**Six-axis floor robot for unloading injection moulding machines**

**Who and why**
- A rental firm supplies robots to moulding shops for peaks of work. Units change site often, are set up by strangers and get run into things.
- Each comes with a suction gripper for moulded parts up to 2 kg, held flat or on edge.

**What it must do**
- Carry 20 kg, gripper included, with the load's centre up to 100 mm in front of the tool flange and 100 mm off its axis.
- Reach 1.64 m from the waist axis to the wrist centre.
- Axis speeds, waist to flange: 148, 139, 148, 250, 225 and 360°/s.
- Waist travel ±170°, wrist bend ±120°.
- Repeat within ±0.1 mm.
- Hold its load when power fails.

**Hard use**
- Overrunning the waist, shoulder or elbow travel at full load and speed may cost only a cheap part.
- One fitter with hand tools can change any motor on site, leaving the other motors in place.
- Joint zeros are found again without measuring instruments.

**Fits and surroundings**
- Tool flange: ISO 9409-1-50-4-M6.
- Floor: four M20 anchors on a 379 x 341 mm rectangle, already set at the sites.
- Control cabinet: separate, with 200 V three-phase servo drives. Air at 6 bar.
- 5 to 40 °C, oil mist and plastic dust. No grease may reach the mouldings.
- Safety to ISO 10218-1.

**Limits**
- At most 250 kg complete, with gripper and floor fixing.
- 300 a year.
- Factory cost at most €14,000.

**Maker**
- A medium-sized machine builder with machining, sheet metal, welding, painting and assembly. It buys from forges, foundries of all kinds, plastics and rubber moulders, extruders, gear cutters, heat treaters and motion-component dealers.

## Design

**What full stretch asks of each joint**

1. I split the reach into 175 mm from waist to shoulder, a 680 mm lower arm, and a forearm 775 mm long whose axis lies 145 mm above the elbow: 175 + 680 + √(775² + 145²) = 1,643 mm. The 145 mm lets the elbow motor pass under the forearm's drive; on one line they would collide.

2. The flange is 90 mm beyond the wrist centre, so the load's centre is 190 mm beyond it. The links' estimated masses are 20 kg (lower arm), 28 kg (elbow with four motors), 15 kg (forearm and fork) and 3 kg (tilting body).
   - Shoulder: 200 N x 1.68 m + 463 N m for the links = 799 N m, where 463 = 9.81 x (20 x 0.34 + 46 x 0.68) + 89.
   - Elbow: 200 N x 1.00 m + 89 = 289 N m, where 89 = 9.81 x (15 x 0.5 + 3 x 0.8), less about 8 for the motors behind the axis.
   - J4 and J5: 200 N x √(0.19² + 0.10²) m + 1.5 = 44 N m.
   - J6: 200 N x 0.10 m = 20 N m.

| Joint | Static need | Rated, N m | What limits it | Brake at the joint, N m |
|---|---|---|---|---|
| J1 | none on a level floor | 750 | motor, 8 x 121.4 x 0.77 | 1,943 |
| J2 | 799 | 900 | reducer | 16 x 129 = 2,064 |
| J3 | 289 | 310 | motor, 3.2 x 121 x 0.8 | 484 |
| J4 | 44 | 76 | reducer | 229 |
| J5 | 44 | 50 | reducer | 120 |
| J6 | 20 | 25 | reducer, 28 | 150 |

The ratios put J1 to J5 at about 3,000 rpm at full speed. J6 needs 60 x 100 = 6,000 rpm, its motor's maximum.

**An arm without a balancer**

3. A parallel link could bring the elbow motor down to the shoulder. That saves 3.9 kg x 9.81 x 0.68 m = 26 N m of 799, but adds a rod and its bearings and restricts the backward swing. A plain serial arm wins.

4. The lower arm stands on one side only. The reducers of J1 to J3 have their own main bearings, so a second arm would add a bearing at each joint and block the motors on the far side. J2 and J3 use cycloidal reducers, for shock load and low backlash.

**Getting cables through a waist that turns 340°**

5. A motor on the waist axis would block the cables. J1 therefore has a hollow reducer, driven by a motor 99 mm to the side through 23 and 76 teeth. A sleeve of 49 mm bore carries the harness. Glands above and below leave at least 0.52 m to twist in: 170 / 0.52 = 327°/m, for cable rated at 360.

6. J2's input gear fills its reducer's middle, so the harness passes the shoulder outside, in a 42 mm conduit that can be reached without opening the arm.

**Keeping motors out of the wrist**

7. A braked 400 W motor is 138 mm long without its shaft. The fork is 102 mm across its faces, and the forearm's 71 mm bore won't take a 60 mm square motor. All three wrist motors sit behind the elbow. J4 turns the forearm, a tube inside it drives J5, and a 10 mm shaft inside that tube drives J6.

8. On needle bearings at the tube's two ends alone, 654 mm apart, the shaft would whirl near 2,800 rpm. A third needle bearing halfway raises the bare shaft to about 11,000. The tube's own bending lowers this; 7,300 rpm is an estimate still to be tested.

9. In the fork, mitre gears turn each drive aside and a belt takes it to the bend axis. The fork's root falls back from 60 to 92 mm behind the wrist centre, so the tilting body can swing 120° each way.

**Weight where it costs nothing**

10. Base and turret are ductile iron: they stay near the waist axis, and iron gives stiffness and strong threads. Everything beyond the shoulder loads J2, so the links are A356 aluminium, at about 2.6 times less density. At its waist the lower arm is about 109 x 58 mm with walls of at least 8 mm. J2's peak of 1,900 N m, taken whole, gives some 30 MPa there as a plain box; with half that section modulus for the bevelled front it is still only 60 MPa, against a yield of at least 165 for sand-cast A356-T6. Fatigue at the hubs and screw holes has yet to be worked out.

11. The cost limit settles the process. Dies for an 845 mm arm can't be paid back at 300 a year, and milling hollow links from solid wastes most of the block. Sand castings need only patterns and cores.

**Being run into things**

12. The waist's stop is a 25 mm mild steel pin in a polyurethane sleeve, held by one set screw. At minimum yield it bends at 25³/6 x 225 / 48 mm = 12 kN. At 178 mm radius that is 2.2 kN m, above the drive's 1.5. Full load and speed bring ½ x 129 kg m² x 2.58² = 430 J without the motor's rotor, an estimate, which the pin takes in roughly 7 to 11° once the drive has cut out.

13. Shoulder and elbow have polyurethane pads on cast lugs. They are for the drives' peak torque. A full-speed run relies on the controller slowing the joint first.

**Changing robots and motors on site**

14. The anchors lie outside the 320 mm foot. A 25 mm steel plate joins them, and two dowels bring a replacement robot back to the same place.

15. An 8 mm pin through paired holes sets the zeros of J1 to J3; it is 120 mm long, as J2's pair alone takes 90. The wrist's pairs lie 21 mm apart at J4, 13 at J5 and 39 at J6, which no single gauge fits. Each has its own, a steel flat with two 4 mm dowels; at J5 and J6 one dowel is 3 mm longer, for the lower face. The J4 and J5 motors slide in slots to tighten their belts, and each comes out singly.

16. O-rings and lip seals close the grease rooms. J4's strain wave unit is sealed and greased for life.

17. The gripper is an aluminium plate and a drilled beam with three 40 mm cups. At 0.8 bar of vacuum each pulls about 86 N. On edge, at a friction of 0.5, they hold 129 N against a 2 kg part's 20 N.

**Making**
- Sand cast, then milled: base, turret, lower arm, elbow housing, forearm, fork, tilting body, wrist covers. Walls have draft, and paired bearing seats in the fork are cut in one set-up.
- Laser-cut, some folded: plates, brackets, covers, hood, washer rings.
- Turned: hubs, cartridges, shafts, collar, tool flange. The drive tube's seal track is hardened and ground.
- Hobbed and case-hardened: J1's two gears.
- Bought: motors, reducers, mitre gears, belts, pulleys, bearings, seals, plugs, valves, cups.

**Assembly and service**
1. J1 reducer into the turret, turret on to the base, cable sleeve from below, base on to its plate.
2. J1 and J2 drives, then the lower arm.
3. Elbow with J3's drive, J4's reducer and the forearm, screwed to the arm from inside its hub.
4. Wrist built on the bench with its long shafts, then slid through the forearm.
5. Rear belts, motor plate, each wrist motor, junction box, hood.
6. Harness, valves, gripper, grease, zeros.

**Check against the brief**
- 20 kg at the stated offset: met on estimate for static torque at all joints, by the table. J3 has the least margin, 289 of 310 N m, which rests on estimated masses and an assumed efficiency. Both must be confirmed before release, or J3 needs a stronger motor. Torque over a working cycle and the tilting moments on the reducers' bearings are to be confirmed with suppliers.
- Reach: met, 1,643 mm.
- Speeds: met by ratio, one axis at a time. J6's motor is then at its maximum, so J6 must slow when J4 or J5 adds to that motor's speed. Its mitre gears' heating is to be tested.
- Waist ±170° and bend ±120°: met. With the gripper's hose on, J4 is held to ±90° and J6 to half a turn.
- ±0.1 mm: to be tested.
- Holding without power: met for the arm, by the brakes above; missed for a moulding in the gripper once the site's stored air runs out. The suction valve is a normally open one, which keeps the ejector running without current; a normally closed one would let the part go at once. How long the stored air lasts has to be tested. This stays open: the gripper needs a spring-closed catch, or the buyer must say how long suction has to last.
- Overrun: waist to be tested; shoulder and elbow missed at full speed. Before release, their pads must give way to replaceable stops that crush or bend, as the waist's pin does, before a lug or reducer is harmed. Force and stroke have to be worked out, and may cost some travel.
- Motor change: met by layout. The arm must be propped for J2 and J3, and the wrist for J4 to J6, as each brake leaves with its motor. As a motor can fail in any pose, each robot comes with a screw prop with extension tubes, for 0.2 to 1.3 m above the floor, and a ratchet strap, both rated at 5 kN. The joints that still work first lay the forearm level, for J2 on the side to which the lower arm leans. For J2 and J3 the prop then stands under the forearm, 0.5 m beyond the elbow and at most 1.11 + 0.145 - 0.04 = 1.21 m high, and bears 799 / 1.18 = 677 N or 289 / 0.5 = 578 N. Under the elbow it would not hold J3, nor J2 with the lower arm upright. J4 turns the whole forearm, so for J4 the prop stands under the gripper, 0.1 m from the forearm's axis, and bears 44 / 0.1 = 440 N. The strap ties the arm to the prop; for J5 and J6 it ties the gripper to the forearm, and 0.1 m from the joint's axis it takes 440 N at most.
- Zeros without instruments: met by the paired holes, with the pin and the three gauges that come with each robot.
- Flange and anchors: met, with four M6 on a 50 mm circle round a 31.5 mm recess, and 22 mm holes on 379 x 341 mm.
- Cabinet and air: 200 V met, as all six motors are wound for it; the valves' and ejector's rating for 6 bar is to be confirmed with their supplier.
- 2 kg mouldings: met by calculation for a dry part at rest, 258 N flat and 129 N on edge against 20 N. Grip in fast moves and with oil mist on the part has to be worked out; grip on real parts to be tested.
- Temperature, dust and grease: to be tested.
- ISO 10218-1: to be assessed with the controller.
- 250 kg: met on estimate, 217 kg.
- €14,000: not costed; quotes for drives, reducers and castings have to be added up before release. Sand castings, laser-cut flats and catalogue drives serve it.
- Other weak spots: the signal trunk's plug must be crimped on at the elbow, and the collar's screws need a hand key or an offset head.
- Not yet in the model: the stops that crush or bend at shoulder and elbow. It still has the polyurethane pads there. It also lacks what comes loose with each robot: the zero pin, the three gauges, the prop and the strap.

design.py (build123d, millimetres) builds the pieces and their assembly, and ends with product, the parts list, where each made piece names the folder of its shop programs. Its other words: bodies: what moves as one, the first standing still; joins: how the copies of a body hold; joints: a tree, each at 0 in the pose drawn; after: joints that move first; couples: gears, screws, belts and cables; cables: drawn only; order: each copy with the way it comes from, and how far; show: about six seconds of the product at work; stands: false if it is held, hung or bolted down; mounted: what a wall, door or bench holds; carries: the load of its use; yearly: how many are made in a year; spec: the ratings, loads, sizes and flows of such a product; drives: what moves each axis; tools: tool points with their payload. Part 1 of 5:

FILE: design.py
"""Six-axis floor robot for 20 kg at 1.64 m, with its mounting plate and a suction gripper."""

import functools
import math
from typing import NamedTuple

from build123d import *


# ---------------------------------------------------------------- standards

PITCHES = {3: 0.5, 4: 0.7, 5: 0.8, 6: 1, 8: 1.25, 10: 1.5, 16: 2, 12: 1, 14: 1, 17: 1, 23: 1, 28: 1}  # metric coarse, then the fine threads of unions and plugs
TAP_DRILL = {3: 2.5, 4: 3.3, 5: 4.2, 6: 5, 8: 6.8, 10: 8.5, 16: 14, 9.73: 8.8}
CLEAR = {3: 3.4, 4: 4.5, 5: 5.5, 6: 6.6, 8: 9, 10: 11, 16: 18}
CAP_HEAD = {3: (5.5, 2.5), 4: (7, 3), 5: (8.5, 4), 6: (10, 5), 8: (13, 6), 10: (16, 8), 16: (24, 14)}  # ISO 4762: head, key
BUTTON_HEAD = {3: (5.7, 1.65, 2), 4: (7.6, 2.2, 2.5), 5: (9.5, 2.75, 3), 6: (10.5, 3.3, 4)}  # ISO 7380: head, height, key
NUT = {5: (8, 4.7), 6: (10, 5.2), 14: (17, 4)}  # across flats, height
SINK = {3: 6.5, 4: 8, 5: 10, 6: 11, 8: 15, 10: 18}  # counterbores
G18, G18_PITCH = 9.73, 0.907  # ISO 228 G1/8 air ports
LEAD = 0.5  # lead-in chamfer of bores and spigots
EDGE_BREAK = 0.4  # chamfer on cut rims that a hand meets; the castings' hole mouths, lugs and run-outs are dressed by hand before painting
PLAY = 0.04  # a spigot is this much under its bore
DOWEL_FLOAT = 2  # a dowel's slot is this much longer than wide
DRAFT, BLEND = 1.5, 6  # castings: degrees, and the radius where two shapes meet
STOCK = 3  # left on the castings for machining
KEY_W, KEY_L, KEY_SEAT, KEY_WAY = 3, 8, 1.8, 1.4  # DIN 6885 A 3 x 3 x 8
TUBE_KEY_W, TUBE_KEY_H, TUBE_KEY_L, TUBE_KEY_SEAT, TUBE_KEY_WAY = 6, 4, 10, 2.5, 1.6  # DIN 6885-3, the low form for hollow shafts
MOTOR_KEY_WAY = 2.8
SHAFT_CLIP, BORE_CLIP = (9.6, 1.1, 13.2), (33.7, 1.3, 27.4)  # DIN 471 10 and DIN 472 32: groove, its width, free edge
TUBE_CLIP = (19, 1.3, 22.8)  # a spiral ring without lugs in the groove of DIN 471 20; wound over the journal it is 23.8 across
CORD, CORD_GROOVE = 2, (2.7, 1.6)  # O-rings; width and depth of their grooves
AXES = {"X": Vector(1, 0, 0), "Y": Vector(0, 1, 0), "Z": Vector(0, 0, 1)}


class Holes(NamedTuple):
    """Like holes in one face, which looks along `side` and lies at `level`; spots are on the other two axes."""
    side: str
    level: float
    spots: list
    d: float
    depth: float
    kind: str = "drill"  # drill, blind, ream or tap (both blind), ream through or tap through
    sink: float = 0  # counterbore or countersink
    sink_depth: float = 0  # 0 for a countersink
    beyond: float = 0  # a port is drilled on by this much
    frame: Location = Location()  # where these axes lie in the piece, for a slanted face

    @property
    def out(self):
        return (Rot(*self.frame.orientation) * Pos(AXES[self.side[1]])).position * (1 if self.side[0] == "+" else -1)

    @property
    def points(self):
        k = "XYZ".index(self.side[1])
        return [(self.frame * Pos(*spot[:k], self.level, *spot[k:])).position for spot in self.spots]

    @property
    def pitch(self):
        return PITCHES.get(self.d, G18_PITCH)

    @property
    def drilled(self):
        """A blind thread is drilled three pitches deeper."""
        return self.depth + 3 * self.pitch * (self.kind == "tap") + self.beyond

    def seats(self, lift=0):
        """Where the screw heads bear, `lift` above the face or the counterbore's floor."""
        return [Plane(p + self.out * (lift - self.sink_depth), z_dir=self.out).location for p in self.points]

    def backs(self, lift=0):
        """Where they bear at the holes' far end."""
        return [Plane(p - self.out * (self.depth + lift), z_dir=-self.out).location for p in self.points]


def polar(r, angle, centre=(0, 0)):
    return centre[0] + r * math.cos(math.radians(angle)), centre[1] + r * math.sin(math.radians(angle))


def ring(pcd, count, start=0, centre=(0, 0)):
    return [polar(pcd / 2, start + 360 * k / count, centre) for k in range(count)]


def grid(xs, ys):
    return [(x, y) for x in xs for y in ys]


def ring_groove(side, level, centre, ring_d):
    """The groove in a face for an O-ring of that bore, by its outer wall."""
    return Holes(side, level, [centre], ring_d - 1 + 2 * CORD_GROOVE[0], CORD_GROOVE[1])


def about(x, spots):
    return [(u + x, v) for u, v in spots]


def up(z):
    return Pos(0, 0, z)


def spin(angle):
    return Rot(0, 0, angle)


def facing(u, z, angle):
    """A face square to the XZ plane through (x = u, z), whose +z looks along `angle` from +x."""
    return Pos(u, 0, z) * Rot(0, 90 - angle, 0)


FLIP = Rot(180, 0, 0)


# ---------------------------------------------------------------- axes and pose

PLATE_T = 25
J2_OUT, J2_HIGH = 175, 405  # shoulder axis from the waist axis and above the plate
ARM_L = 680
ELBOW_RISE = 145  # forearm axis above the elbow axis
FOREARM_L = 775  # to the wrist centre
FLANGE_L = 90  # wrist centre to tool face
WAIST, LEAN, DIP, BEND = 21, 43, 4.2, 36  # J1, lower arm from upright, forearm below level, J5
J1_RANGE, J2_BACK, J2_FORWARD, J3_RANGE = 170, 80, 140, (-216, 14)  # J2 from upright, J3 from the pose
J1_OVERRUN, OVERRUN = 1.5, 2.5  # degrees from the end of a range to its buffer

# ---------------------------------------------------------------- bought drives


class Servo(NamedTuple):
    name: str
    frame: float
    pilot: float
    pilot_l: float
    pcd: float
    screw: float
    flange_t: float
    stator_l: float
    brake_l: float
    cap_d: float
    cap_l: float
    shaft: float
    shaft_l: float
    key: float
    grams: float

    def bolts(self, centre=(0, 0)):
        return ring(self.pcd, 4, 45, centre)


SERVO_130 = Servo("AC servo motor 130 mm, 200 V 2.5 kW 8 N m 3000 rpm, shaft oil seal, 24 V brake 16 N m, 17-bit absolute encoder", 130, 110, 6, 145, 8, 12, 150, 48, 96, 44, 22, 57, 6, 11500)
SERVO_130L = Servo("AC servo motor 130 mm, 200 V 3 kW 9.5 N m 3000 rpm, shaft oil seal, 24 V brake 16 N m, 17-bit absolute encoder", 130, 110, 6, 145, 8, 12, 170, 48, 96, 44, 22, 57, 6, 13000)
SERVO_80 = Servo("AC servo motor 80 mm, 200 V 1 kW 3.2 N m 3000 rpm, shaft oil seal, 24 V brake 4 N m, 17-bit absolute encoder", 80, 70, 3, 90, 5, 8, 112, 36, 70, 26, 19, 35, 6, 3900)
SERVO_80S = Servo("AC servo motor 80 mm, 200 V 750 W 2.4 N m 3000 rpm, 24 V brake 3.2 N m, 17-bit absolute encoder", 80, 70, 3, 90, 5, 8, 94, 36, 70, 26, 19, 35, 6, 3200)
SERVO_60 = Servo("AC servo motor 60 mm, 200 V 400 W 1.27 N m 3000 rpm (6000 at most), 24 V brake 1.5 N m, 17-bit absolute encoder", 60, 50, 3, 70, 4, 7, 80, 34, 54, 24, 14, 30, 5, 1700)
MOTOR_RING_130, MOTOR_RING_80, HUB_RING = 115, 74, 60  # bores of the O-rings under the motors' flanges, and on the carriers of J2 and J3


class Reducer(NamedTuple):
    """A reducer on its own bearing. z = 0 is the seat of its flange, and the output looks along +z."""
    name: str
    ratio: float
    flange: float
    flange_t: float
    pcd: float
    count: int
    screw: float
    pilot: float
    pilot_l: float
    nose_l: float
    out_d: float
    out_l: float
    out_pcd: float
    out_count: int
    out_screw: float
    bore: float
    grams: tuple  # case, output, input

    def case_bolts(self, centre=(0, 0)):
        return ring(self.pcd, self.count, 180 / self.count, centre)

    def out_bolts(self, centre=(0, 0)):
        return ring(self.out_pcd, self.out_count, 0, centre)

    @property
    def out_threads(self):
        return Holes("+Z", self.out_l, self.out_bolts(), self.out_screw, 2.4 * self.out_screw, "tap through")


J1_GEAR = Reducer("cycloidal reducer, hollow, size 100C, 36.75 to 1, 980 N m, tilting moment 2450 N m", 36.75, 250, 20, 233, 14, 10, 199, 22, 42, 168, 50, 142, 12, 10, 58, (8300, 10500, 700))
J2_GEAR = Reducer("cycloidal reducer, size 35 of the high-torque series, 129 to 1, 900 N m", 129, 189, 16, 174, 16, 8, 160, 38, 24, 130, 36, 104, 12, 10, 38, (3000, 6200, 400))
J3_GEAR = Reducer("cycloidal reducer, size 42N, 121 to 1, 412 N m", 121, 159, 14, 146, 16, 6, 133, 28, 26, 108, 36, 86, 12, 8, 32, (1900, 4200, 210))
J4_GEAR = Reducer("strain wave reducer, hollow unit 32, sealed and greased for life, 50 to 1, 76 N m", 50, 147, 11, 132, 12, 5, 115, 32, 22, 90, 27, 72, 12, 5, 45, (3100, 880, 320))
J5_GEAR = Reducer("strain wave reducer, flat unit 25, 80 to 1, 50 N m", 80, 94, -8, 86, 10, 4, 78, 0, 16, 64, 21, 54, 12, 5, 25, (630, 430, 75))
J6_GEAR = Reducer("strain wave reducer, flat unit 20, 100 to 1, 28 N m", 100, 70, 24, 62, 10, 3, 52, 2, 24, 52, 28, 42, 8, 4, 25, (330, 320, 35))

BELT_PITCH, BELT_W, BELT_BACK, BELT_LAND = 5, 9, 1.17, 0.57  # HTD 5M
GROOVE_W, GROOVE_DEPTH, GROOVE_TIP = 3.3, 2.2, 0.45  # a round root, and the radius at the tips
PULLEY_FACE, PULLEY_RIM = 11, 1
MITRE_M, MITRE_SPIRAL, RIGHT, LEFT = 1.5, 35, 1, -1  # ground spiral teeth in a bath of fluid grease, NLGI 00: J6's reach 9.4 m/s and J5's 6.6
MITRE_SMALL, MITRE_LARGE = (20, 6, 24), (28, 9, 28)  # teeth, face, apex to the back of the shim
MITRE_L, MITRE_SHIM = 12, 0.5  # a gear with its shim; each shim is picked from 0.2 to 0.8 to set the tooth contact and 0.05 to 0.1 of backlash
MITRE_LEAD = 200  # a right-hand gear screws itself into mesh with about this lead
SHIM_SMALL, SHIM_LARGE = (10.1, 13), (20.1, 24)  # on the long shafts a second one, before the gear, fills the room up to the retaining ring
B6900, B698, B6804, B6814, B6200 = (10, 22, 6), (8, 19, 6), (20, 32, 7), (70, 90, 10), (10, 30, 9)  # all are ordered sealed and greased, 2RS
NEEDLE = (10, 14, 14)  # HK1014-2RS
SPINDLE_SEAL, TUBE_SEAL = (13, 19, 3), (22, 32, 7)  # they keep the mitre gears' grease from the belts and the forearm
WAVE_SPRING, WAVE_T, TUBE_FLOAT = (27, 31.5, 1.8), 0.35, 1.5  # bore, outside and height; the drive tube's rear bearing floats against it
# Zeros: a pin goes through a pair of holes at J1 to J3, and J4 to J6 each have a two-pin gauge for their pair
ZERO_PIN, GAUGE_PIN, GAUGE_DEPTH = 8, 4, 5

# Both ends of J2 and J3 have a stop: a polyurethane pad on a steel back, squeezed flat between two cast lugs.
# It bears the drive's peak torque with stroke to spare over its screw heads; the controller slows each joint ahead of its limits.
BUFFER_L, BUFFER_W, BUFFER_T, BUFFER_BACK, BUFFER_BOLTS = 40, 20, 8, 2, grid((-12, 12), [0])
J2_BUFFER_T = 14


def buffer_taps(seat):
    return Holes("+Z", 0, BUFFER_BOLTS, 4, 9, "tap", frame=seat)


def drafted(u, z, angle, y0, y):
    """The place at y on a cast wall that is drawn from y0 toward -y; at y0 it passes through (u, z) and looks along `angle`."""
    return Pos(0, y0, 0) * facing(u, z, angle) * Rot(DRAFT, 0, 0) * Pos(0, y - y0, 0)


# ---------------------------------------------------------------- plate and base

PLATE_X, PLATE_Y, PLATE_R = (-225, 220), (-162, 243), 20
FOOT, FOOT_T, FOOT_R = 320, 25, 30
FOOT_BOLTS = grid((-130, 130), (-130, 130))
FOOT_DOWELS, DOWEL_D, DOWEL_L = [(85, 142), (-85, -142)], 12, 30
BARREL_R, BARREL_TOP_R, BASE_WALL = 138, 134, 12
WELL_R, NECK_TOP = 127.5, 238
DECK_TOP, DECK_SEAT, DECK_RIM_UNDER, DECK_UNDER = 215, 211, 197, 194
BOX_BACK, BOX_W, BOX_H = -212, 156, 198
WINDOW_W, WINDOW_H, WINDOW_Z = 112, 132, 102
STOP_AT, STOP_PIN_D, STOP_SLEEVE_BORE, STOP_SLEEVE_D, STOP_TOP = (-178, 0), 25, 24, 34, 267
STOP_BOSS_D, STOP_BOSS_Z, STOP_SOCKET, STOP_SCREW_Z = 48, (164, 208), 38, 191
J1_ZERO_X, ZERO_POST_D = -141, 17
SUMP_D, SUMP_DEPTH, DRAIN_Z, DRAIN_WAY = 63, 9, 205.5, 105  # J1's old grease runs down round the sleeve and leaves here
SLEEVE_D, SLEEVE_BORE, SLEEVE_FLANGE, SLEEVE_FLANGE_T, SLEEVE_L = 55, 49, 90, 5, 160
SLEEVE_BOLTS, SLEEVE_RING_Z = ring(78, 4, 45), 4.5
GUIDE_BORE, GUIDE_D, GUIDE_H = 46, 64, 8  # a rounded plastic mouth holds the cables off the steel, and lets them turn
RISERS = {"J1 power": ((-1, 14.5), 12), "J1 encoder": ((1.5, 0), 7), "J2 power": ((13, 7), 12), "J2 encoder": ((14, -7.5), 7),
          "power trunk": ((-12.5, 3.5), 15), "signal trunk": ((-9, -12), 11), "air": ((4, -14.5), 6)}  # place in the sleeve and in both glands, and diameter
PANEL_W, PANEL_H, PANEL_T = 146, 170, 3
PANEL_BOLTS = grid((-65, 65), (-72, 0, 72))
POWER_SOCKET, SIGNAL_SOCKET = ((-24, 36), 50, 62, 50), ((33, 36), 26, 36, 28)  # place, shell, flange, screw square
AIR_INLET, UNION_D, UNION_L = (22, 4), 14, 24
BASE_GLAND_AT, GLAND_POST_L = (0, -6), 100  # the lower harness gland stands on two posts, and comes out with the connector plate
EARTH_STUD, BASE_EARTH = (4, -6), polar(71, 165)
TOOTHED_T, TERMINAL_T = 0.6, 1  # at each earth screw a toothed washer bites bare metal under the terminal, and another under the nut
BOARD_W, BOARD_H, BOARD_T, BOARD_AT, STANDOFF_L = 100, 44, 1.6, (0, -39), 10
BOARD_BOLTS, BOARD_PLUG = grid((-46, 46), (-18, 18)), 42
CELL_HOLDERS, HOLDER_PEGS, PEG_D = [(15, 10), (15, -10)], [(-2.75, -6), (-49.23, 6)], 2.64  # Keystone 2460, for an AA cell

PLATE_HOLES = [Holes("+Z", PLATE_T, FOOT_BOLTS, 16, PLATE_T, "tap through"),
               Holes("+Z", PLATE_T, FOOT_DOWELS, DOWEL_D, DOWEL_L / 2 + 1, "ream")]
PLATE_ANCHORS, ANCHOR_D = [(-192, -130), (187, -130), (-192, 211), (187, 211)], 22
ANCHOR_HOLES = Holes("+Z", PLATE_T, PLATE_ANCHORS, ANCHOR_D, PLATE_T, sink=ANCHOR_D + 2 * LEAD)
BASE_BOLTS = Holes("+Z", FOOT_T, FOOT_BOLTS, CLEAR[16], FOOT_T, sink=34, sink_depth=2)
BASE_DOWELS = Holes("-Z", 0, FOOT_DOWELS, DOWEL_D, DOWEL_L / 2 + 1, "ream")
DECK_BOLTS = Holes("+Z", DECK_SEAT, J1_GEAR.out_bolts(), CLEAR[10], DECK_SEAT - DECK_UNDER)
DECK_TAPS = Holes("+Z", DECK_SEAT, SLEEVE_BOLTS, 5, DECK_SEAT - DECK_UNDER, "tap through")
BASE_EARTH_TAP = Holes("-Z", DECK_UNDER, [BASE_EARTH], 5, 11, "tap")
STOP_SEAT = Holes("+Z", STOP_BOSS_Z[1], [STOP_AT], STOP_PIN_D + PLAY, STOP_SOCKET)
STOP_WALL = STOP_AT[0] - STOP_PIN_D / 2 - BOX_BACK
STOP_TAP = Holes("-X", BOX_BACK, [(0, STOP_SCREW_Z)], 6, STOP_WALL + 1, "tap through")
BASE_ZERO = Holes("+Z", STOP_TOP, [(J1_ZERO_X, 0)], ZERO_PIN, 12, "ream")
J1_OUTLET = Holes("+X", BARREL_TOP_R + 0.7, [(0, DRAIN_Z)], 8, 11, "tap", beyond=30, frame=spin(DRAIN_WAY))
J1_DRAIN = Holes("+X", J1_OUTLET.level - J1_OUTLET.drilled, J1_OUTLET.spots, 5, 60, "blind", frame=J1_OUTLET.frame)
PANEL_TAPS = Holes("-X", BOX_BACK, [(y, z + WINDOW_Z) for y, z in PANEL_BOLTS], 5, 12, "tap")

# ---------------------------------------------------------------- turret

TURRET_Z = PLATE_T + DECK_SEAT + J1_GEAR.out_l
J2_AT = (J2_OUT, PLATE_T + J2_HIGH - TURRET_Z)
DRUM = [(128, 0), (128, 34), (103, 73), (0, 84)]
GEAR_ROOM_R, GEAR_ROOM_H = 86, 62
SPUR_M, PINION_Z, WHEEL_Z, SPUR_W, BACKLASH = 2, 23, 76, 18, 0.1
J1_MOTOR_AT, J1_MOTOR_SEAT = (0, SPUR_M * (PINION_Z + WHEEL_Z) / 2), 92
MOTOR_BOSS = [(-48, 70, 66, 88), (0, 150, 10, 97), (140, 144, 13, 94.4), (172, 132, 62, 93.7)]  # y, width, under, top
BOSS_CORNER = (40, 60)  # its machined top ends round this place, clear of the shoulder
PINION_ROOM_D, PINION_ROOM_Z = 62, 28.5  # its floor stays 4 over the drill's point in the case screw's hole below
J1_SEAL, J1_SEAL_Z = (55, 68, 8), 80
SHOULDER_R, SHOULDER_FACE, J2_MOTOR_SEAT = 97, -76, 4
SHOULDER_WEB = [(40, 30), (52, 80), (100, 204), (212, 120), (212, 34), (122, 15)]
SHOULDER_ROOM_R, SHOULDER_ROOM_END = 66, -18
EYE_AT, EYE_R, EYE_HOLE, EYE_T = polar(117, 92, J2_AT), 23, 22, 20
MARK_WAY, J2_ZERO_R = 116, 109
MARK_LUG, ZERO_EAR = polar(102, MARK_WAY, J2_AT), (-138, 20, 48, 20)  # J1's ear: x, z, length, height
DRUM_LUG, DRUM_LUG_Y, SHOULDER_PLUG_WAY, SHOULDER_PLUG_Y = (-78, 42), (-60, -108), 66, -33
DOG_X, DOG_Z, DOG_ROOT, DOG_ROOT_T = (152, 204), (-16, 50), 11, 20
DOG_SLANT = math.radians(180 - J1_RANGE - J1_OVERRUN)  # its faces meet the stop pin square
DOG_HALF = [x * math.tan(DOG_SLANT) - STOP_SLEEVE_D / 2 / math.cos(DOG_SLANT) for x in DOG_X]
J2_LUG, J2_LUG_Y, J2_BUFFER_Y = [(168, 9), (207, 9), (207, 53), (194, 48), (168, 46)], -100, -89  # forward stop, under the shoulder
J2_REST_WAY = J2_BACK + OVERRUN - 1.6  # backward stop: a boss on the drum, along the arm's back edge
J2_REST_AT, J2_REST, J2_REST_Y = polar(130, J2_REST_WAY + 90, polar(-90.9 - J2_BUFFER_T, J2_REST_WAY, J2_AT)), (50, 30), (-88, -120)
TURRET_PAD, TURRET_CLAMP_Y, PAD_W, PAD_H = (-8, 31), -131, 60, 32
LEDGE_T, LEDGE_BEND_R, LEDGE_Z, LEDGE_TOP = 6, 8, 16, 42  # the conduit's bracket carries it over the waist's stop and outside the connector box
LEDGE = [(34, -164), (-36, -234), (-62, -208), (-38, -162)]
TURRET_CLAMP, TURRET_CLAMP_WAY = (-14, -190), 45
STRIP_L, STRIP_W, STRIP_T, STRIP_BOLTS, CLAMP_BOLTS = 92, 26, 8, 17, 33
CONDUIT_D, CLAMP_H, CLAMP_EAR = 42, 28, 6
GLAND_D, GLAND_H, GLAND_CAP_T, GLAND_PCD = 66, 22, 5, 84  # a gland grips the harness above the waist, and another below it
INSERT_D, INSERT_Z, INSERT_L = 54, 6, 18  # its cap squeezes the rubber by 2, on to the cables

J1_CASE_TAPS = Holes("-Z", 0, J1_GEAR.case_bolts(), 10, 18, "tap")
J1_MOTOR_TAPS = Holes("+Z", J1_MOTOR_SEAT, SERVO_130.bolts(J1_MOTOR_AT), 8, 16, "tap")
J2_CASE_TAPS = Holes("-Y", SHOULDER_FACE, J2_GEAR.case_bolts(J2_AT), 8, 17, "tap")
J2_STOPS = [drafted(J2_LUG[1][0], 31, 0, 0, J2_BUFFER_Y), drafted(*J2_REST_AT, J2_REST_WAY, *J2_REST_Y)]
J2_BUFFER_TAPS = [buffer_taps(seat) for seat in J2_STOPS]
TURRET_ZEROS = [Holes("-Z", ZERO_EAR[1] - ZERO_EAR[3] / 2, [(J1_ZERO_X, 0)], ZERO_PIN, ZERO_EAR[3], "ream through"),
                Holes("+Y", 0, [polar(J2_ZERO_R, MARK_WAY, J2_AT)], ZERO_PIN, 52, "ream through")]
SHOULDER_PORT = Holes("+Z", SHOULDER_R + 1.2, [(0, SHOULDER_PLUG_Y)], 8, 11, "tap", beyond=18, frame=facing(*J2_AT, SHOULDER_PLUG_WAY))  # lets the air out as J2 is greased
J2_MOTOR_TAPS = Holes("+Y", J2_MOTOR_SEAT, SERVO_130.bolts(J2_AT), 8, 16, "tap")
LEDGE_TAPS = Holes("-Y", TURRET_CLAMP_Y, [(TURRET_PAD[0] + s * STRIP_BOLTS, TURRET_PAD[1]) for s in (-1, 1)], 6, 17, "tap")
J1_GREASE = Holes("+Z", J1_MOTOR_SEAT, [(-52, 14)], 8, 11, "tap", beyond=18)
GLAND_TAPS = Holes("+Z", J1_MOTOR_SEAT, ring(GLAND_PCD, 2), 5, 10, "tap")
J2_GREASE = Holes("+Y", J2_MOTOR_SEAT, ring(148, 2, 90, J2_AT), 8, 11, "tap", beyond=27)  # outlets: the grease comes through the reducer from the arm's hub
J1_MOTOR_GROOVE, J2_MOTOR_GROOVE = ring_groove("+Z", J1_MOTOR_SEAT, J1_MOTOR_AT, MOTOR_RING_130), ring_groove("+Y", J2_MOTOR_SEAT, J2_AT, MOTOR_RING_130)
DRUM_LUG_TAP = Holes("-Y", DRUM_LUG_Y[1], [(DRUM_LUG[0], DRUM_LUG[1] + 4)], 6, 12, "tap")
SLEEVE_GEAR_Z, SLEEVE_PILOT, WHEEL_BOLTS = 28, 68, ring(80, 6)
WHEEL_HUB, WHEEL_HUB_L, WHEEL_WEB, WHEEL_RECESS = 102, 8, 16, 130
PINION_L, PINION_HUB, PINION_WASHER_D, PINION_WASHER_T = 51, 36, 30, 5

# ---------------------------------------------------------------- lower arm: x from J2 to J3, y to its back, z outward

ARM_IN = -102  # its inner face, from the plane of J1 and the forearm
HUB2_R, HUB3_R = 92, 73
ARM_FRONT = [(136, -61), (231, -41), (313, -32), (403, -28), (504, -30), (579, -40)]
ARM_BEVEL = [36, 42, 46, 46, 44, 32]  # how far the front edge falls back on the outer face
ARM_PARTING, ARM_T, ARM_WALL, ARM_EDGE = 10, 58, 8, 7
BOSS_TOP, COVER_T = 66, 2
SHOULDER_BOSS_R, SHOULDER_BOSS_END = 85, [(134, -24), (134, 62)]
SHOULDER_COVER_R, SHOULDER_COVER_END = 80, [(90, -33), (90, 63)]
ELBOW_BOSS_R, ELBOW_COVER_R = 70, 66
HUB2_MOUTH, HUB3_MOUTH, HUB_FLOOR = 130, 108, 26
HUB_WASHER_T, HUB_WASHER_W = 4, (20, 17)  # steel rings spread the carrier screws' load on the aluminium
HUB2_SEAT = J2_GEAR.out_l - SHOULDER_FACE + ARM_IN
ARM_CLAMPS, CLAMP_PAD = [(152, 48), (582, 44)], 61
SHOULDER_COVER_BOLTS = [polar(73, a) for a in (110, 180, 250)] + [(82, -22), (82, 54)]
ELBOW_COVER_BOLTS = ring(120, 4, 80)
ARM_PLUG_AT = (141, -22)  # a blind thread for a user's bracket; plugged


def from_arm(spots, angle):
    """Places round a joint, as the arm sees them when it points along `angle`."""
    return [tuple(Vector(spot).rotate(Axis.Z, -angle))[:2] for spot in spots]


# A lug on its inner face meets J2's forward buffer, and its back edge the backward one
ARM_LUG, ARM_LUG_H = [*from_arm([(42.4, -91), (42.4, -134)], 90 - J2_FORWARD - OVERRUN), (148, -6), (101, 14)], 24
# An ear behind the elbow's hub meets J3's buffer when the forearm goes over backward, and a flat on the front edge when it folds
J3_ENDS = [LEAN + DIP - 90 + J3_RANGE[0] - OVERRUN, LEAN + DIP - 90 + J3_RANGE[1] + OVERRUN]  # where the arm then points, seen from the elbow housing
J3_OVER_WAY, EAR_R, EAR_H, J3_ZERO = 30, 124, 26, (95, 119, 125)  # the pin's radius, and its way on the arm and on the housing
EAR_WAY = 180 + J3_OVER_WAY - J3_ENDS[0]
FOLD_WAY, FOLD_OUT, FOLD_ALONG = 52, 62, 76  # that flat when folded: the way it looks, and its middle from J3 along and across that way
FOLD_AT = polar(FOLD_ALONG, FOLD_WAY - 90, polar(FOLD_OUT, FOLD_WAY))
FOLD_Z = ((ARM_WALL - BUFFER_W) / 2, (ARM_WALL + BUFFER_W) / 2)  # the flat is as wide as its buffer, and the arm's inner wall backs its middle

# ---------------------------------------------------------------- elbow: x along the forearm, z up from J3

J3_FACE, J3_MOTOR_SEAT = -74, -22
HUB3_SEAT = J3_GEAR.out_l - J3_FACE + ARM_IN
J3_DRUM_R, J3_DRUM_END, J3_PAD_R = 81, -50, 61
ELBOW_BACK, ELBOW_FRONT, BARREL_D, BARREL_BOSS_X = -30, 72, 158, (16, 68)
CASE_W, CASE_Z, CASE_FRONT, CASE_R = 182, (-52, 122), 26, 16  # belt case, from the forearm axis
BELT_ROOM = [(-52, -40), (52, -40), (68, 22), (85, 28), (85, 116), (-2, 116), (-6, 101), (-74, 101), (-74, 20)]
BELT_ROOM_END, THROAT_D, THROAT_END = 16, 134, 48
ELBOW_WEB = [(-76, 20), (-66, 88), (-26, 88), (-20, 122), (68, 122), (70, 76), (126, 36), (76, -24)]
J3_LUG_X, J3_LUG_Y, J3_LUG_Z, J3_BUFFER_Y, J3_BUFFER_R = (28, 120), (-62, -126), (-5, 57), -114, 103  # J3's stop reaches into the arm's plane
FOLD_BUFFER_IN = 3  # the buffer for the arm's flat sits this much nearer the hub, which keeps its outer thread inside the lug
J3_SEATS = [(polar(FOLD_BUFFER_IN, FOLD_WAY + 90, polar(BUFFER_T, FOLD_WAY, FOLD_AT)), FOLD_WAY + 180),
            (polar(BUFFER_T, J3_OVER_WAY - 90, polar(J3_BUFFER_R, J3_OVER_WAY)), J3_OVER_WAY + 90)]  # place, and the way it looks
J3_STOPS = [Pos(0, y, 0) * facing(*at, angle) for y, (at, angle) in zip((ARM_IN - sum(FOLD_Z) / 2, J3_BUFFER_Y), J3_SEATS)]
BELT_WINDOW, BELT_WINDOW_AT = (32, 62), (-7, 59)  # one each side, under the bracket and the box's plate: the belts are hung on and gauged through them
BOX_FACE, BOX_PLATE_T, BOX_PLATE_X, BOX_PLATE_Z = 97, 5, (-230, 24), (8, 112)
BRACKET_FACE, BRACKET_T = -90, 4
J4_TEETH, J4_MOTOR_TEETH, J4_BELT_TEETH, J4_CENTRES = 40, 28, 68, 84.46
J5_TEETH, J5_BELT_TEETH = 24, 54
J5_CENTRES = (J5_BELT_TEETH - J5_TEETH) * BELT_PITCH / 2
J4_MOTOR_WAY, J5_MOTOR_WAY, MOTOR_SLIDE, SLIDE_PLAY = 60, 120, (-3, 2), 0.25  # a motor slides in to enter its belt, and out to tighten it
J4_MOTOR_AT, J5_MOTOR_AT = polar(J4_CENTRES, J4_MOTOR_WAY), polar(J5_CENTRES, J5_MOTOR_WAY)
J4_BELT_X, J5_BELT_X = -3.5, -17.5
MOTOR_PLATE_T, NUT_PLATE_T = 10, 6
KEEPER_X, KEEPER_YS, KEEPER_EAR = 55, (12, 25), 12  # two screws beside each motor keep its nut plate in place while the motor is off
MOTOR_PLATE_BOLTS = [(-82, 5), (82, 5), (-68, -40), (68, -40), (-72, 111), (-18, 111)]
PLATE_DOWEL, PLATE_DOWELS = (6, 16), grid((-76, 76), [-12])  # they hold the lantern on J4's axis
PLATE_EARTH, HOOD_EARTH, BOX_EARTH = (48, -4), (0, -34), (-54, 90)
MOTOR_SEAT = ELBOW_BACK - MOTOR_PLATE_T
LANTERN_L, LANTERN_BORE, LANTERN_SPIGOT, LANTERN_WINDOW = 48, 36, 42, 10
COUPLING_D, COUPLING_L, COUPLING_X, COUPLING_SCREWS = 30, 32, -76, [(-11, 5.5), (-11, 26.5)]
HOOD_BACK, HOOD_T, HOOD_UNDER = -322, 2, -50
HOOD_SIDE_BOLTS, HOOD_TOP_BOLTS = (-22, 40, 92), (-45, 45)
BRACKET = [(-28, 8), (18, -2), (96, 26), (124, 72)]
SHELF_Z, SHELF_X, SHELF_END, BEND_R = 140, (-28, 76), 24, 4
BRACKET_BOLTS = grid((-20, 14), (18, 100))
TAB_Z, TAB_X, TAB = 120, (82, 124), [(124, -112), (176, -186), (118, -242), (82, -242)]  # folded outward: it holds conduit and tool line outside the arm's plane
ELBOW_CLAMP, ELBOW_CLAMP_WAY, GROMMET_AT, TOOL_LINE_D = (135, -162), -55, (104, -222), 16
VALVE_AT, VALVE_BOLTS, VALVE_BASE, VALVE_H = (22, -30), grid((-24, 24), (-29, 29)), 12, 22
VALVE_PORTS = grid((-14, 14), (-11, 11))
JUNCTION, JUNCTION_AT, JUNCTION_BOLTS = (160, 100, 80), (-148, 60), grid((-70, 70), (-40, 40))  # on the far side
JUNCTION_ROOMS = [(4, 42), (44, 77)]  # heights over the plate: power below an earthed partition, signals above it
SMALL_GLAND = (16, 15)  # EN 62444 M12, for the valves' leads and the earth wires: across and long
PLUGS, SOCKET_L, PLUG_THREAD_L = {15: (28, 34, 44), 11: (23, 27, 42), 8: (17, 21, 34), 6: (12, 15, 30)}, 10, 8  # keyed and screened, by cable: thread, across and long
# Its sockets and glands: the side, the place along that side, the height over the plate, and the cable's diameter
ENTRIES = {"power trunk": ("+X", 14, 24, 15), "signal trunk": ("+X", -18, 60, 11), "valve 1": ("-Y", -10, 56, 4), "valve 2": ("-Y", -40, 56, 4), "box earth": ("-Y", 46, 16, 4),
           **{f"J{joint} {lead}": ("+Y", along, high, d) for lead, high, d in (("power", 16, 8), ("encoder", 58, 6)) for joint, along in ((3, 51), (6, 17), (5, -17), (4, -51))},
           "plate earth": ("+Y", 34, 34, 4), "hood earth": ("-X", 20, 24, 4)}


def raised(spots):
    """From the forearm axis to the elbow housing's own heights."""
    return [(u, z + ELBOW_RISE) for u, z in spots]


J3_CASE_TAPS = Holes("-Y", J3_FACE, J3_GEAR.case_bolts(), 6, 14, "tap")
J3_BUFFER_TAPS = [buffer_taps(seat) for seat in J3_STOPS]
ELBOW_ZERO = Holes("-Y", J3_FACE + 2, [polar(*J3_ZERO[::2])], ZERO_PIN, 12, "ream")
J3_MOTOR_TAPS = Holes("+Y", J3_MOTOR_SEAT, SERVO_80.bolts(), 5, 14, "tap")
J4_CASE_TAPS = Holes("+X", ELBOW_FRONT, raised(J4_GEAR.case_bolts()), 5, 14, "tap")
BARREL_BOSS_TAP = Holes("+X", BARREL_BOSS_X[1], raised([(0, 92)]), 6, 10, "tap through")  # for a user's bracket; plugged
J3_GREASE = Holes("+Y", J3_MOTOR_SEAT, ring(102, 2), 8, 11, "tap", beyond=10)  # outlets: the grease comes through the reducer from the arm's hub
J3_MOTOR_GROOVE = ring_groove("+Y", J3_MOTOR_SEAT, (0, 0), MOTOR_RING_80)
MOTOR_PLATE_TAPS = Holes("-X", ELBOW_BACK, raised(MOTOR_PLATE_BOLTS), 6, 14, "tap")
CASE_DOWELS = Holes("-X", ELBOW_BACK, raised(PLATE_DOWELS), PLATE_DOWEL[0], PLATE_DOWEL[1] / 2 + 1, "ream")
BRACKET_TAPS, BOX_PLATE_TAPS = [Holes(side, level, raised(BRACKET_BOLTS), 6, depth, "tap") for side, level, depth in (("-Y", BRACKET_FACE, 22), ("+Y", BOX_FACE, 15))]

# ---------------------------------------------------------------- forearm: sizes along its axis, from above J3

NOSE_END, NOSE_FLOOR, NOSE_ROOM = 124, 110, 144
J4_SEAL = (100, 120, 12)
HUB_X, HUB_FLANGE_X, HUB_FLANGE, HUB_SPIGOT, HUB_POCKET, HUB_WEB = 97, 116, 130, 96, 86, 107
BULB_X, BULB_END, BULB_R, BULB_SMALL = 127, 208, 190, 93
TUBE_D, TUBE_BORE, TUBE_END, TUBE_FLANGE, TUBE_FLANGE_T = 85, 71, 508, 108, 10
BULB_PAIRS, BULB_PCD, BULB_SPREAD, BULB_SEAT = (30, 120, 210, 300), 116, 8, 45
BULB_BOLTS = [polar(BULB_PCD / 2, a + s * BULB_SPREAD) for a in BULB_PAIRS for s in (-1, 1)]
POCKET_W, POCKET_FLOOR, POCKET_R = 35, 50, 4
COLLAR_BOLTS = ring(96, 8, 22.5)
COLLAR_D, COLLAR_END, COLLAR_NECK, COLLAR_BORE = 114, 552, 90, 27
COLLAR_SPIGOT = 75  # it enters the tube's bore, so that the tube's wall runs on into the flange and bears on the collar
COLLAR_SEAT, COLLAR_MOUNT_X, COLLAR_MOUNT_WAYS = 566, 534, (150, 210)
FORK_BOLTS = ring(68, 6)
DRIVE_TUBE, DRIVE_TUBE_BORE, DRIVE_SHAFT = 25, 12, 10
TUBE_SPLIT_X, MUFF_BORE, MUFF_D, MUFF_L, MUFF_SCREWS = 290, 22, 40, 50, grid([-15.5], (6, 19, 31, 44))
DRIVE_TUBE_X, DRIVE_SHAFT_X, TUBE_SPACER = -42, -57, 4
TUBE_SPACER_D = 22.4  # inside the lugs of the bore's circlip, which reach in to 22.9
COLLAR_ROOM, TUBE_SEAL_X, TUBE_TRACK_X = 48, 574, 568  # the seal's track is hardened and plunge-ground
COLLAR_DOWEL, COLLAR_DOWEL_AT, FORK_DOWEL_AT = (4, 12), [polar(48, 0)], [polar(34, 30)]  # they clock the wrist on the forearm
NOSE_GAUGE_X, BULB_GAUGE_Z, NOSE_PORT_X, NOSE_PORT_WAYS = 110, 4, 95, (187, 7)

# ---------------------------------------------------------------- wrist: from its centre, x along the forearm, z along J5

FORK_BACK, FORK_R, FORK_CORNER = -185, 53, 16
FORK_TOP, FORK_UNDER, FORK_GAP = 48, -54, 36
FORK_ROOT = [(-92, 53), (-60, 22)]  # the root's nose falls back so that J5 turns 120 degrees
WRIST_TEETH, J5_WRIST_BELT, J6_WRIST_BELT = 20, 81, 61
J5_APEX, J6_APEX = [-(teeth - 1 - WRIST_TEETH) * BELT_PITCH / 2 for teeth in (J5_WRIST_BELT, J6_WRIST_BELT)]
BEVEL_ROOM_D, BEVEL_ROOM_END = 50, -86
CAP_D, CAP_T, CAP_SPIGOT, CAP_BOLTS = 40, 3, 6, ring(30, 4, 45)
UPPER_BELT_Z, LOWER_BELT_Z = 55.5, -73.5
UPPER_IDLER, LOWER_IDLER = (-54, 16.7), (-75, 12.9)  # each takes up its belt's spare tooth
IDLER_THROW, IDLER_FOOT_D, IDLER_FLATS, IDLER_HEAD = 2, 15, 13, 6  # turning a bush gives or takes 1 mm of belt
COVER_BOLTS = grid((-171, -112, -36), (-44, 44))
COVER_WALL, COVER_EDGE, COVER_BOSS = 4, 12, 17
COVER_BOSSES = [(x, y + math.copysign(2, y)) for x, y in COVER_BOLTS]  # each walls in its screw's counterbore and runs into the cover's side
UPPER_CROWN, LOWER_CROWN = [(-185, 27), (-80, 28), (53, 17)], [(-185, 42), (-85, 49), (53, 29)]  # x, height
HOSE_BOSS_AT, HOSE_BOSS_TOP, COVER_PLUG, PLUG_WALL, COVER_VENT_AT = (28, 22), 37, (-140, 12), 8, (-58, 20)
HOSE_EYE_REACH, HOSE_EYE_WAY, HOSE_EYE_D, HOSE_EYE_HOLE, HOSE_EYE_T = 46, 32, 42, 30, 5


class Cartridge(NamedTuple):
    """Bearing housing of a mitre gear's shaft; z = 0 is its end at the gear."""
    body: float
    length: float
    flange: float
    flange_z: float
    flange_t: float
    pcd: float
    screw: float
    first: float = 0

    @property
    def bolts(self):
        return ring(self.pcd, 4, self.first)


J6_CARTRIDGE, J5_CARTRIDGE = Cartridge(34, 24, 51, 19, 5, 43, 3), Cartridge(46, 38, 60, 26, 6, 53, 3, 45)
J5_CARTRIDGE_FLATS = 50  # its flange stays 5 clear of the cover's cast wall
SHAFT_HEAD, SHAFT_HEAD_T, SHAFT_NOSE, END_WASHER_T = 13, 2, 11.5, 2
TILT_R, TILT_HALF, TILT_RING_R, TILT_RING, TILT_NOSE_X = 52, 23, 50, 35, 54
TILT_ROOM_D, TILT_CAP_T, TRUNNION_SEAT = 42, 7, 30  # the gear room goes right through, so that both of J5's seats are cut from one side; a cap closes it
TILT_BOLTS = [polar(J5_GEAR.out_pcd / 2, s * a) for s in (-1, 1) for a in (60, 90, 120)]
TRUNNION_LIP, TRUNNION_HEADS = 75, 37

# ---------------------------------------------------------------- tool

ISO_D, ISO_RECESS, ISO_RECESS_DEPTH, ISO_BOLTS, ISO_DOWEL = 63, 31.5, 6, ring(50, 4, 45), [(0, 25)]  # ISO 9409-1-50-4-M6
FLANGE_T, FLANGE_SPIGOT = 8, 24
ADAPTER_L, ADAPTER_FOOT, ADAPTER_NECK, ADAPTER_FLARE, ADAPTER_D, ADAPTER_T, ADAPTER_BORE = 48, 9, 36, 72, 92, 10, 20
ADAPTER_BOLTS = [polar(38, a) for a in (65, 115, 245, 295)]
GRIP_DOWEL, GRIP_DOWELS = (6, 24), ring(76, 2, 90)  # through the plate, into adapter and beam
GRIP_W, GRIP_H, GRIP_T = 72, 290, 8  # the gripper is a plate and a beam
BEAM_W, BEAM_H, BEAM_T = 46, 190, 36
GRIP_SPARE = grid((-20, 20), (-130, -112, 112, 130))  # for other tooling
CUPS = [(0, y) for y in (-70, 0, 70)]


# ================================================================ features


def outline(points, plane=Plane.XY, radius=0):
    """A polygon's sketch. A corner (u, v, r) is rounded by r, the others by `radius`."""
    with BuildSketch(plane) as sketch:
        with BuildLine():
            Polyline(*[p[:2] for p in points], close=True)
        make_face()
        for p in points:
            if r := (p[2] if len(p) > 2 else radius):
                fillet(sketch.vertices().sort_by_distance((*p[:2], 0))[0], r)
    return sketch.sketch


def section(profile, plane=Plane.XZ):
    """Half the section of a round piece from (diameter, z); a third number is the radius of the arc that leads there."""
    with BuildSketch(plane) as sketch:
        with BuildLine():
            for a, b in zip(profile, [*profile[1:], profile[0]]):
                ends = (a[0] / 2, a[1]), (b[0] / 2, b[1])
                RadiusArc(*ends, b[2]) if len(b) > 2 else Line(*ends)
        make_face()
    return sketch.sketch


class Round(NamedTuple):
    """A turned shape: outside and bore, each as (diameter, z) with z rising."""
    outside: list
    bore: list = []

    def revolve(self):
        inner = self.bore or [(0, self.outside[0][1]), (0, self.outside[-1][1])]
        revolve(section([*self.outside, *inner[::-1]]), Axis.Z)


def steps(*lands, inside=False, edge=LEAD):
    """A stepped outside or bore from z, diameter, z, diameter, ... z, with a chamfer on each edge that stands out."""
    zs, ds, way, points = lands[::2], lands[1::2], (-1 if inside else 1), []
    for k, d in enumerate(ds):
        before, after = [way * (d - ds[j]) if 0 <= j < len(ds) else 99 for j in (k - 1, k + 1)]
        points += [(d - 2 * way * edge, zs[k]), (d, zs[k] + edge)] if before > 2.5 * edge else [(d, zs[k])]
        points += [(d, zs[k + 1] - edge), (d - 2 * way * edge, zs[k + 1])] if after > 2.5 * edge else [(d, zs[k + 1])]
    return points


def drill(*patterns):
    """Cuts patterns of holes; a thread is drawn at its major diameter."""
    for holes in patterns:
        with Locations(*holes.seats(holes.sink_depth)):
            if holes.kind == "tap":
                Cylinder(TAP_DRILL[holes.d] / 2, holes.drilled, align=DOWN, mode=Mode.SUBTRACT)
            Cylinder(holes.d / 2, holes.depth, align=DOWN, mode=Mode.SUBTRACT)
            if holes.sink_depth:
                Cylinder(holes.sink / 2, holes.sink_depth, align=DOWN, mode=Mode.SUBTRACT)
            elif holes.sink:
                Cone(holes.d / 2, holes.sink / 2, (holes.sink - holes.d) / 2, align=DOWN, mode=Mode.SUBTRACT)


def bore(*seats):
    """Cuts machined seats, each with its lead-in."""
    for seat in seats:
        with Locations(*seat.seats()):
            Cylinder(seat.d / 2, seat.depth, align=DOWN, mode=Mode.SUBTRACT)
            Cone(seat.d / 2, seat.d / 2 + LEAD, LEAD, align=DOWN, mode=Mode.SUBTRACT)


def dowel_hole(pair):
    return pair._replace(spots=pair.spots[:1])


def dowel_slot(pair, inset=0):
    """A slot at the second of two places, which points at the first."""
    first, second = pair.points
    with BuildSketch(Plane(second, x_dir=first - second, z_dir=pair.out)) as slot:
        SlotCenterToCenter(DOWEL_FLOAT, pair.d + PLAY - 2 * inset)
    return slot.sketch


def hole_and_slot(pair):
    """Seats for two dowels: a reamed hole locates the piece, and a slot clocks it."""
    drill(dowel_hole(pair))
    extrude(dowel_slot(pair), pair.depth, dir=-pair.out, mode=Mode.SUBTRACT)


def rims(piece, *levels):
    """The outer edges of a piece's level faces at these heights."""
    return [edge for face in piece.faces().filter_by(Plane.XY) if round(face.center().Z, 2) in levels for edge in face.outer_wire().edges()]


def face_grooves(*grooves):
    for groove in grooves:
        with BuildSketch(Plane(groove.seats()[0])) as band:
            Circle(groove.d / 2)
            Circle(groove.d / 2 - CORD_GROOVE[0], mode=Mode.SUBTRACT)
        extrude(band.sketch, groove.depth, dir=-groove.out, mode=Mode.SUBTRACT)


def face_off(side, level, centre=(0, 0), size=(2000, 2000)):
    """Takes the casting's stock off a face: all that stands beyond `level`, within a rectangle or a diameter."""
    plane = Holes(side, level, [centre], 0, 0)
    if isinstance(size, tuple):
        k = "XYZ".index(side[1])
        with Locations(plane.points[0] + plane.out * 10):
            Box(*size[:k], 20, *size[k:], mode=Mode.SUBTRACT)
    else:
        with Locations(*plane.seats()):
            Cylinder(size / 2, 20, align=UP, mode=Mode.SUBTRACT)


def slab(x, y, z, mode=Mode.ADD):
    """A block between two values on each axis."""
    with Locations((sum(x) / 2, sum(y) / 2, sum(z) / 2)):
        Box(abs(x[1] - x[0]), abs(y[1] - y[0]), abs(z[1] - z[0]), mode=mode)


def disc(d, z0, z1, at=(0, 0), mode=Mode.ADD):
    with Locations((*at, z0)):
        Cylinder(d / 2, z1 - z0, align=UP, mode=mode)


def across(y):
    """The plane square to the pitch axes at y: u is x, v is z, and it looks toward -y."""
    return Plane.XZ.offset(-y)


UP, DOWN = (Align.CENTER, Align.CENTER, Align.MIN), (Align.CENTER, Align.CENTER, Align.MAX)

# ================================================================ castings: the outer body as poured, its room, and the machined piece


@functools.cache
def base_body():
    with BuildPart() as body:
        with BuildSketch(Plane.XY.offset(-STOCK)):
            RectangleRounded(FOOT, FOOT, FOOT_R)
        extrude(amount=FOOT_T + STOCK, taper=2)
        fillet(body.edges().group_by(Axis.Z)[-1], 3)
        barrel = [(0, 0), (BARREL_R + 14, 0), (BARREL_R + 14, FOOT_T - 1), (BARREL_R, FOOT_T + 0.5, 9), (BARREL_TOP_R, NECK_TOP, 2.5),
                  (WELL_R + 0.5, NECK_TOP, 2), (WELL_R - 0.5, DECK_TOP, 5), (0, DECK_TOP)]
        revolve(outline(barrel, Plane.XZ), Axis.Z)
        with BuildPart():  # connector box
            with BuildSketch(Plane.XY.offset(-STOCK)):
                with Locations((BOX_BACK - 5.5, 0)):
                    RectangleRounded(130, BOX_W + 6, 12, align=(Align.MIN, Align.CENTER))
            box = extrude(amount=BOX_H + STOCK, taper=1.1)
            fillet(box.edges().group_by(Axis.Z)[-1], 6)
        fillet(body.edges(Select.NEW), BLEND)
        with Locations((*STOP_AT, BOX_H - 2)):  # boss of the stop pin
            Cone(STOP_BOSS_D / 2, STOP_BOSS_D / 2 - 1, STOP_BOSS_Z[1] + STOCK - BOX_H + 2, align=UP)
        fillet(body.edges(Select.NEW), 4)
        with Locations((J1_ZERO_X, 0, BOX_H - 2)):  # post of the zero pin
            Cone(ZERO_POST_D / 2 + 2, ZERO_POST_D / 2, STOP_TOP + STOCK - BOX_H + 2, align=UP)
    return body.part


@functools.cache
def base_room():
    with BuildPart() as room:
        inner = BARREL_R - BASE_WALL
        revolve(outline([(0, -STOCK), (inner + 1, -STOCK), (inner - 4, DECK_RIM_UNDER, 12), (90, DECK_RIM_UNDER), (84, DECK_UNDER - STOCK), (0, DECK_UNDER - STOCK)], Plane.XZ), Axis.Z)
        with BuildPart():
            with BuildSketch(Plane.XY.offset(-STOCK)):
                with Locations((BOX_BACK + 10, 0)):
                    RectangleRounded(120, WINDOW_W + 8, 8, align=(Align.MIN, Align.CENTER))
            box = extrude(amount=BOX_H - BASE_WALL + STOCK, taper=1)
            fillet(box.edges().group_by(Axis.Z)[-1], 5)
        with BuildSketch(Plane.YZ.offset(BOX_BACK - 8)):  # window behind the connector plate
            with Locations((0, WINDOW_Z)):
                RectangleRounded(WINDOW_W, WINDOW_H, 10)
        extrude(amount=26)
        with Locations((*STOP_AT, STOP_BOSS_Z[0])):  # the stop pin's boss goes on under the roof
            Cone(STOP_BOSS_D / 2 - 2, STOP_BOSS_D / 2 + 6, BOX_H - STOP_BOSS_Z[0], align=UP, mode=Mode.SUBTRACT)
    return room.part


BASE_SEATS = [Holes("+Z", DECK_TOP, [(0, 0)], J1_GEAR.out_d + PLAY, DECK_TOP - DECK_SEAT), Holes("+Z", DECK_SEAT, [(0, 0)], SUMP_D, SUMP_DEPTH),
              Holes("-Z", DECK_UNDER, [(0, 0)], SLEEVE_D + PLAY, DECK_SEAT - SUMP_DEPTH - DECK_UNDER)]  # the sleeve and its O-ring enter from below


def make_base():
    with BuildPart() as base:
        add(base_body())
        add(base_room(), mode=Mode.SUBTRACT)
        face_off("-Z", 0)
        disc(190, DECK_UNDER - 10, DECK_UNDER, mode=Mode.SUBTRACT)  # seat of the carrier's screws
        face_off("+Z", STOP_TOP)
        face_off("+Z", STOP_BOSS_Z[1], STOP_AT, STOP_BOSS_D + 2)
        face_off("-X", BOX_BACK)
        bore(*BASE_SEATS, STOP_SEAT)
        hole_and_slot(BASE_DOWELS)
        drill(BASE_BOLTS, DECK_BOLTS, DECK_TAPS, BASE_EARTH_TAP, STOP_TAP, BASE_ZERO, J1_OUTLET, J1_DRAIN, PANEL_TAPS)
        with Locations(*J1_DRAIN.seats()):  # the larger drill's point, at the drain's step
            Cone(0, TAP_DRILL[J1_OUTLET.d] / 2, 0.3 * TAP_DRILL[J1_OUTLET.d], align=DOWN, mode=Mode.SUBTRACT)
    return base.part


@functools.cache
def turret_body():
    with BuildPart() as body:
        revolve(outline([(0, 0), DRUM[0], (*DRUM[1], 30), (*DRUM[2], 14), DRUM[3]], Plane.XZ), Axis.Z)
        for y, width, under, top in MOTOR_BOSS:
            with BuildSketch(across(y)):
                with Locations((0, (under + top) / 2)):
                    RectangleRounded(width, top - under, 8)
        loft(ruled=True)
        with BuildPart() as wall:  # shoulder housing on its web
            with BuildSketch(across(0)):
                with Locations(J2_AT):
                    Circle(SHOULDER_R + 2)
                add(outline(SHOULDER_WEB, radius=10))
            extrude(amount=-SHOULDER_FACE - 3, taper=DRAFT)
        with Locations(across(SHOULDER_FACE + 4).location):
            with Locations(J2_AT):
                Cone(SHOULDER_R - 1, SHOULDER_R - 2.5, 4 + STOCK, align=UP)
        with Locations(across(0).location * Pos(*J2_AT)):  # motor pad
            Cone(SHOULDER_R - 8, SHOULDER_R + 1, J2_MOTOR_SEAT + STOCK, align=DOWN)
        with BuildSketch(across(0)):  # lifting eye
            with BuildLine():
                CenterArc(EYE_AT, EYE_R, 20, 140)
                Polyline(polar(EYE_R, 160, EYE_AT), polar(90, 113, J2_AT), polar(90, 68, J2_AT), polar(EYE_R, 20, EYE_AT))
            make_face()
        extrude(amount=EYE_T, taper=4)
        fillet(body.edges(Select.NEW), BLEND)
        with BuildSketch(across(0)):  # lug of the zero mark
            with Locations(Pos(*MARK_LUG) * spin(MARK_WAY)):
                RectangleRounded(34, 20, 5)
        extrude(amount=52, taper=2)
        with BuildSketch(across(0)):  # J1's zero ear
            with Locations(ZERO_EAR[:2]):
                RectangleRounded(*ZERO_EAR[2:], 4)
        extrude(amount=12, both=True, taper=DRAFT)
        with BuildPart():  # dog that meets the waist's buffer
            with BuildSketch(across(0)):
                with Locations((sum(DOG_X) / 2, sum(DOG_Z) / 2)):
                    RectangleRounded(DOG_X[1] - DOG_X[0], DOG_Z[1] - DOG_Z[0], 4)
            extrude(amount=DOG_HALF[1] + 1, both=True, taper=DRAFT)
            wedge = list(zip(DOG_X, DOG_HALF))
            extrude(outline(wedge + [(x, -y) for x, y in wedge[::-1]]), 60, both=True, mode=Mode.INTERSECT)
        extrude(outline([(110, DOG_ROOT), (DOG_X[1] + 2, DOG_ROOT), (DOG_X[1] + 2, DOG_Z[1] - 4), (110, DOG_Z[1] + 2)], across(0), 5), DOG_ROOT_T, both=True, taper=3)
        extrude(outline(J2_LUG, across(0), 4), -J2_LUG_Y, dir=(0, -1, 0), taper=DRAFT)
        with BuildSketch(across(J2_REST_Y[0])):
            with Locations(Pos(*J2_REST_AT) * spin(J2_REST_WAY - 90)):
                RectangleRounded(*J2_REST, 3, align=(Align.CENTER, Align.MAX))
        extrude(amount=J2_REST_Y[0] - TURRET_CLAMP_Y - 1, taper=DRAFT)
        with BuildSketch(across(-100)):  # pad of the conduit's bracket
            with Locations(TURRET_PAD):
                RectangleRounded(PAD_W, PAD_H, 6)
        extrude(amount=-TURRET_CLAMP_Y - 100 + STOCK, taper=2)
        with BuildSketch(across(DRUM_LUG_Y[0])):  # lug for a user's bracket
            with Locations(DRUM_LUG):
                RectangleRounded(16, 30, 5)
        extrude(amount=DRUM_LUG_Y[0] - DRUM_LUG_Y[1], taper=3)
    return body.part


@functools.cache
def turret_room():
    with BuildPart() as room:
        revolve(outline([(0, 0), (GEAR_ROOM_R + 1, 0), (GEAR_ROOM_R, GEAR_ROOM_H, 5), (0, GEAR_ROOM_H)], Plane.XZ), Axis.Z)
        seat, pilot = SHOULDER_FACE + J2_GEAR.pilot_l - 1, J2_GEAR.pilot / 2 - STOCK
        half = [(0, SHOULDER_FACE - STOCK), (pilot, SHOULDER_FACE - STOCK), (pilot, seat, 3), (SHOULDER_ROOM_R, seat, 3), (SHOULDER_ROOM_R, SHOULDER_ROOM_END, 5),
                (SERVO_130.pilot / 2 - STOCK, SHOULDER_ROOM_END), (SERVO_130.pilot / 2 - STOCK, J2_MOTOR_SEAT + STOCK), (0, J2_MOTOR_SEAT + STOCK)]
        axis = Axis((J2_AT[0], 0, J2_AT[1]), (0, 1, 0))
        revolve(outline(half, Plane(axis.position)), axis)
    return room.part


TURRET_SEATS = {
    "J1 case": Holes("-Z", 0, [(0, 0)], J1_GEAR.pilot + PLAY, J1_GEAR.pilot_l + 2),
    "J1 motor": Holes("+Z", J1_MOTOR_SEAT, [J1_MOTOR_AT], SERVO_130.pilot + PLAY, SERVO_130.pilot_l + 1),
    "pinion": Holes("+Z", J1_MOTOR_SEAT - SERVO_130.pilot_l - 1, [J1_MOTOR_AT], PINION_ROOM_D, J1_MOTOR_SEAT - SERVO_130.pilot_l - 1 - PINION_ROOM_Z),
    "seal": Holes("+Z", J1_MOTOR_SEAT, [(0, 0)], J1_SEAL[1], J1_MOTOR_SEAT - J1_SEAL_Z),
    "sleeve": Holes("+Z", J1_SEAL_Z, [(0, 0)], J1_GEAR.bore, J1_SEAL_Z - GEAR_ROOM_H + 1),
    "J2 case": Holes("-Y", SHOULDER_FACE, [J2_AT], J2_GEAR.pilot + PLAY, J2_GEAR.pilot_l + 2),
    "J2 motor": Holes("+Y", J2_MOTOR_SEAT, [J2_AT], SERVO_130.pilot + PLAY, J2_MOTOR_SEAT - SHOULDER_ROOM_END + 1)}
EYE_BORE = Holes("+Y", 0, [EYE_AT], EYE_HOLE, EYE_T + 1)


def make_turret():
    with BuildPart() as turret:
        add(turret_body())
        add(turret_room(), mode=Mode.SUBTRACT)
        face_off("+Z", J1_MOTOR_SEAT, (-17.5, 0), (135, 400))
        face_off("+Z", J1_MOTOR_SEAT, (BOSS_CORNER[0], BOSS_CORNER[1] + 70), (80, 140))
        face_off("+Z", J1_MOTOR_SEAT, BOSS_CORNER, 80)
        face_off("-Y", SHOULDER_FACE, J2_AT, 2 * SHOULDER_R)
        face_off("-Y", TURRET_CLAMP_Y)
        face_off("+Y", J2_MOTOR_SEAT, J2_AT, 2 * SHOULDER_R)
        chamfer(rims(turret, 0), EDGE_BREAK)
        bore(*TURRET_SEATS.values())
        face_grooves(J1_MOTOR_GROOVE, J2_MOTOR_GROOVE)
        drill(J1_CASE_TAPS, J1_MOTOR_TAPS, J2_CASE_TAPS, *J2_BUFFER_TAPS, J2_MOTOR_TAPS, LEDGE_TAPS, EYE_BORE, GLAND_TAPS, J1_GREASE, J2_GREASE, SHOULDER_PORT, DRUM_LUG_TAP, *TURRET_ZEROS)
    return turret.part
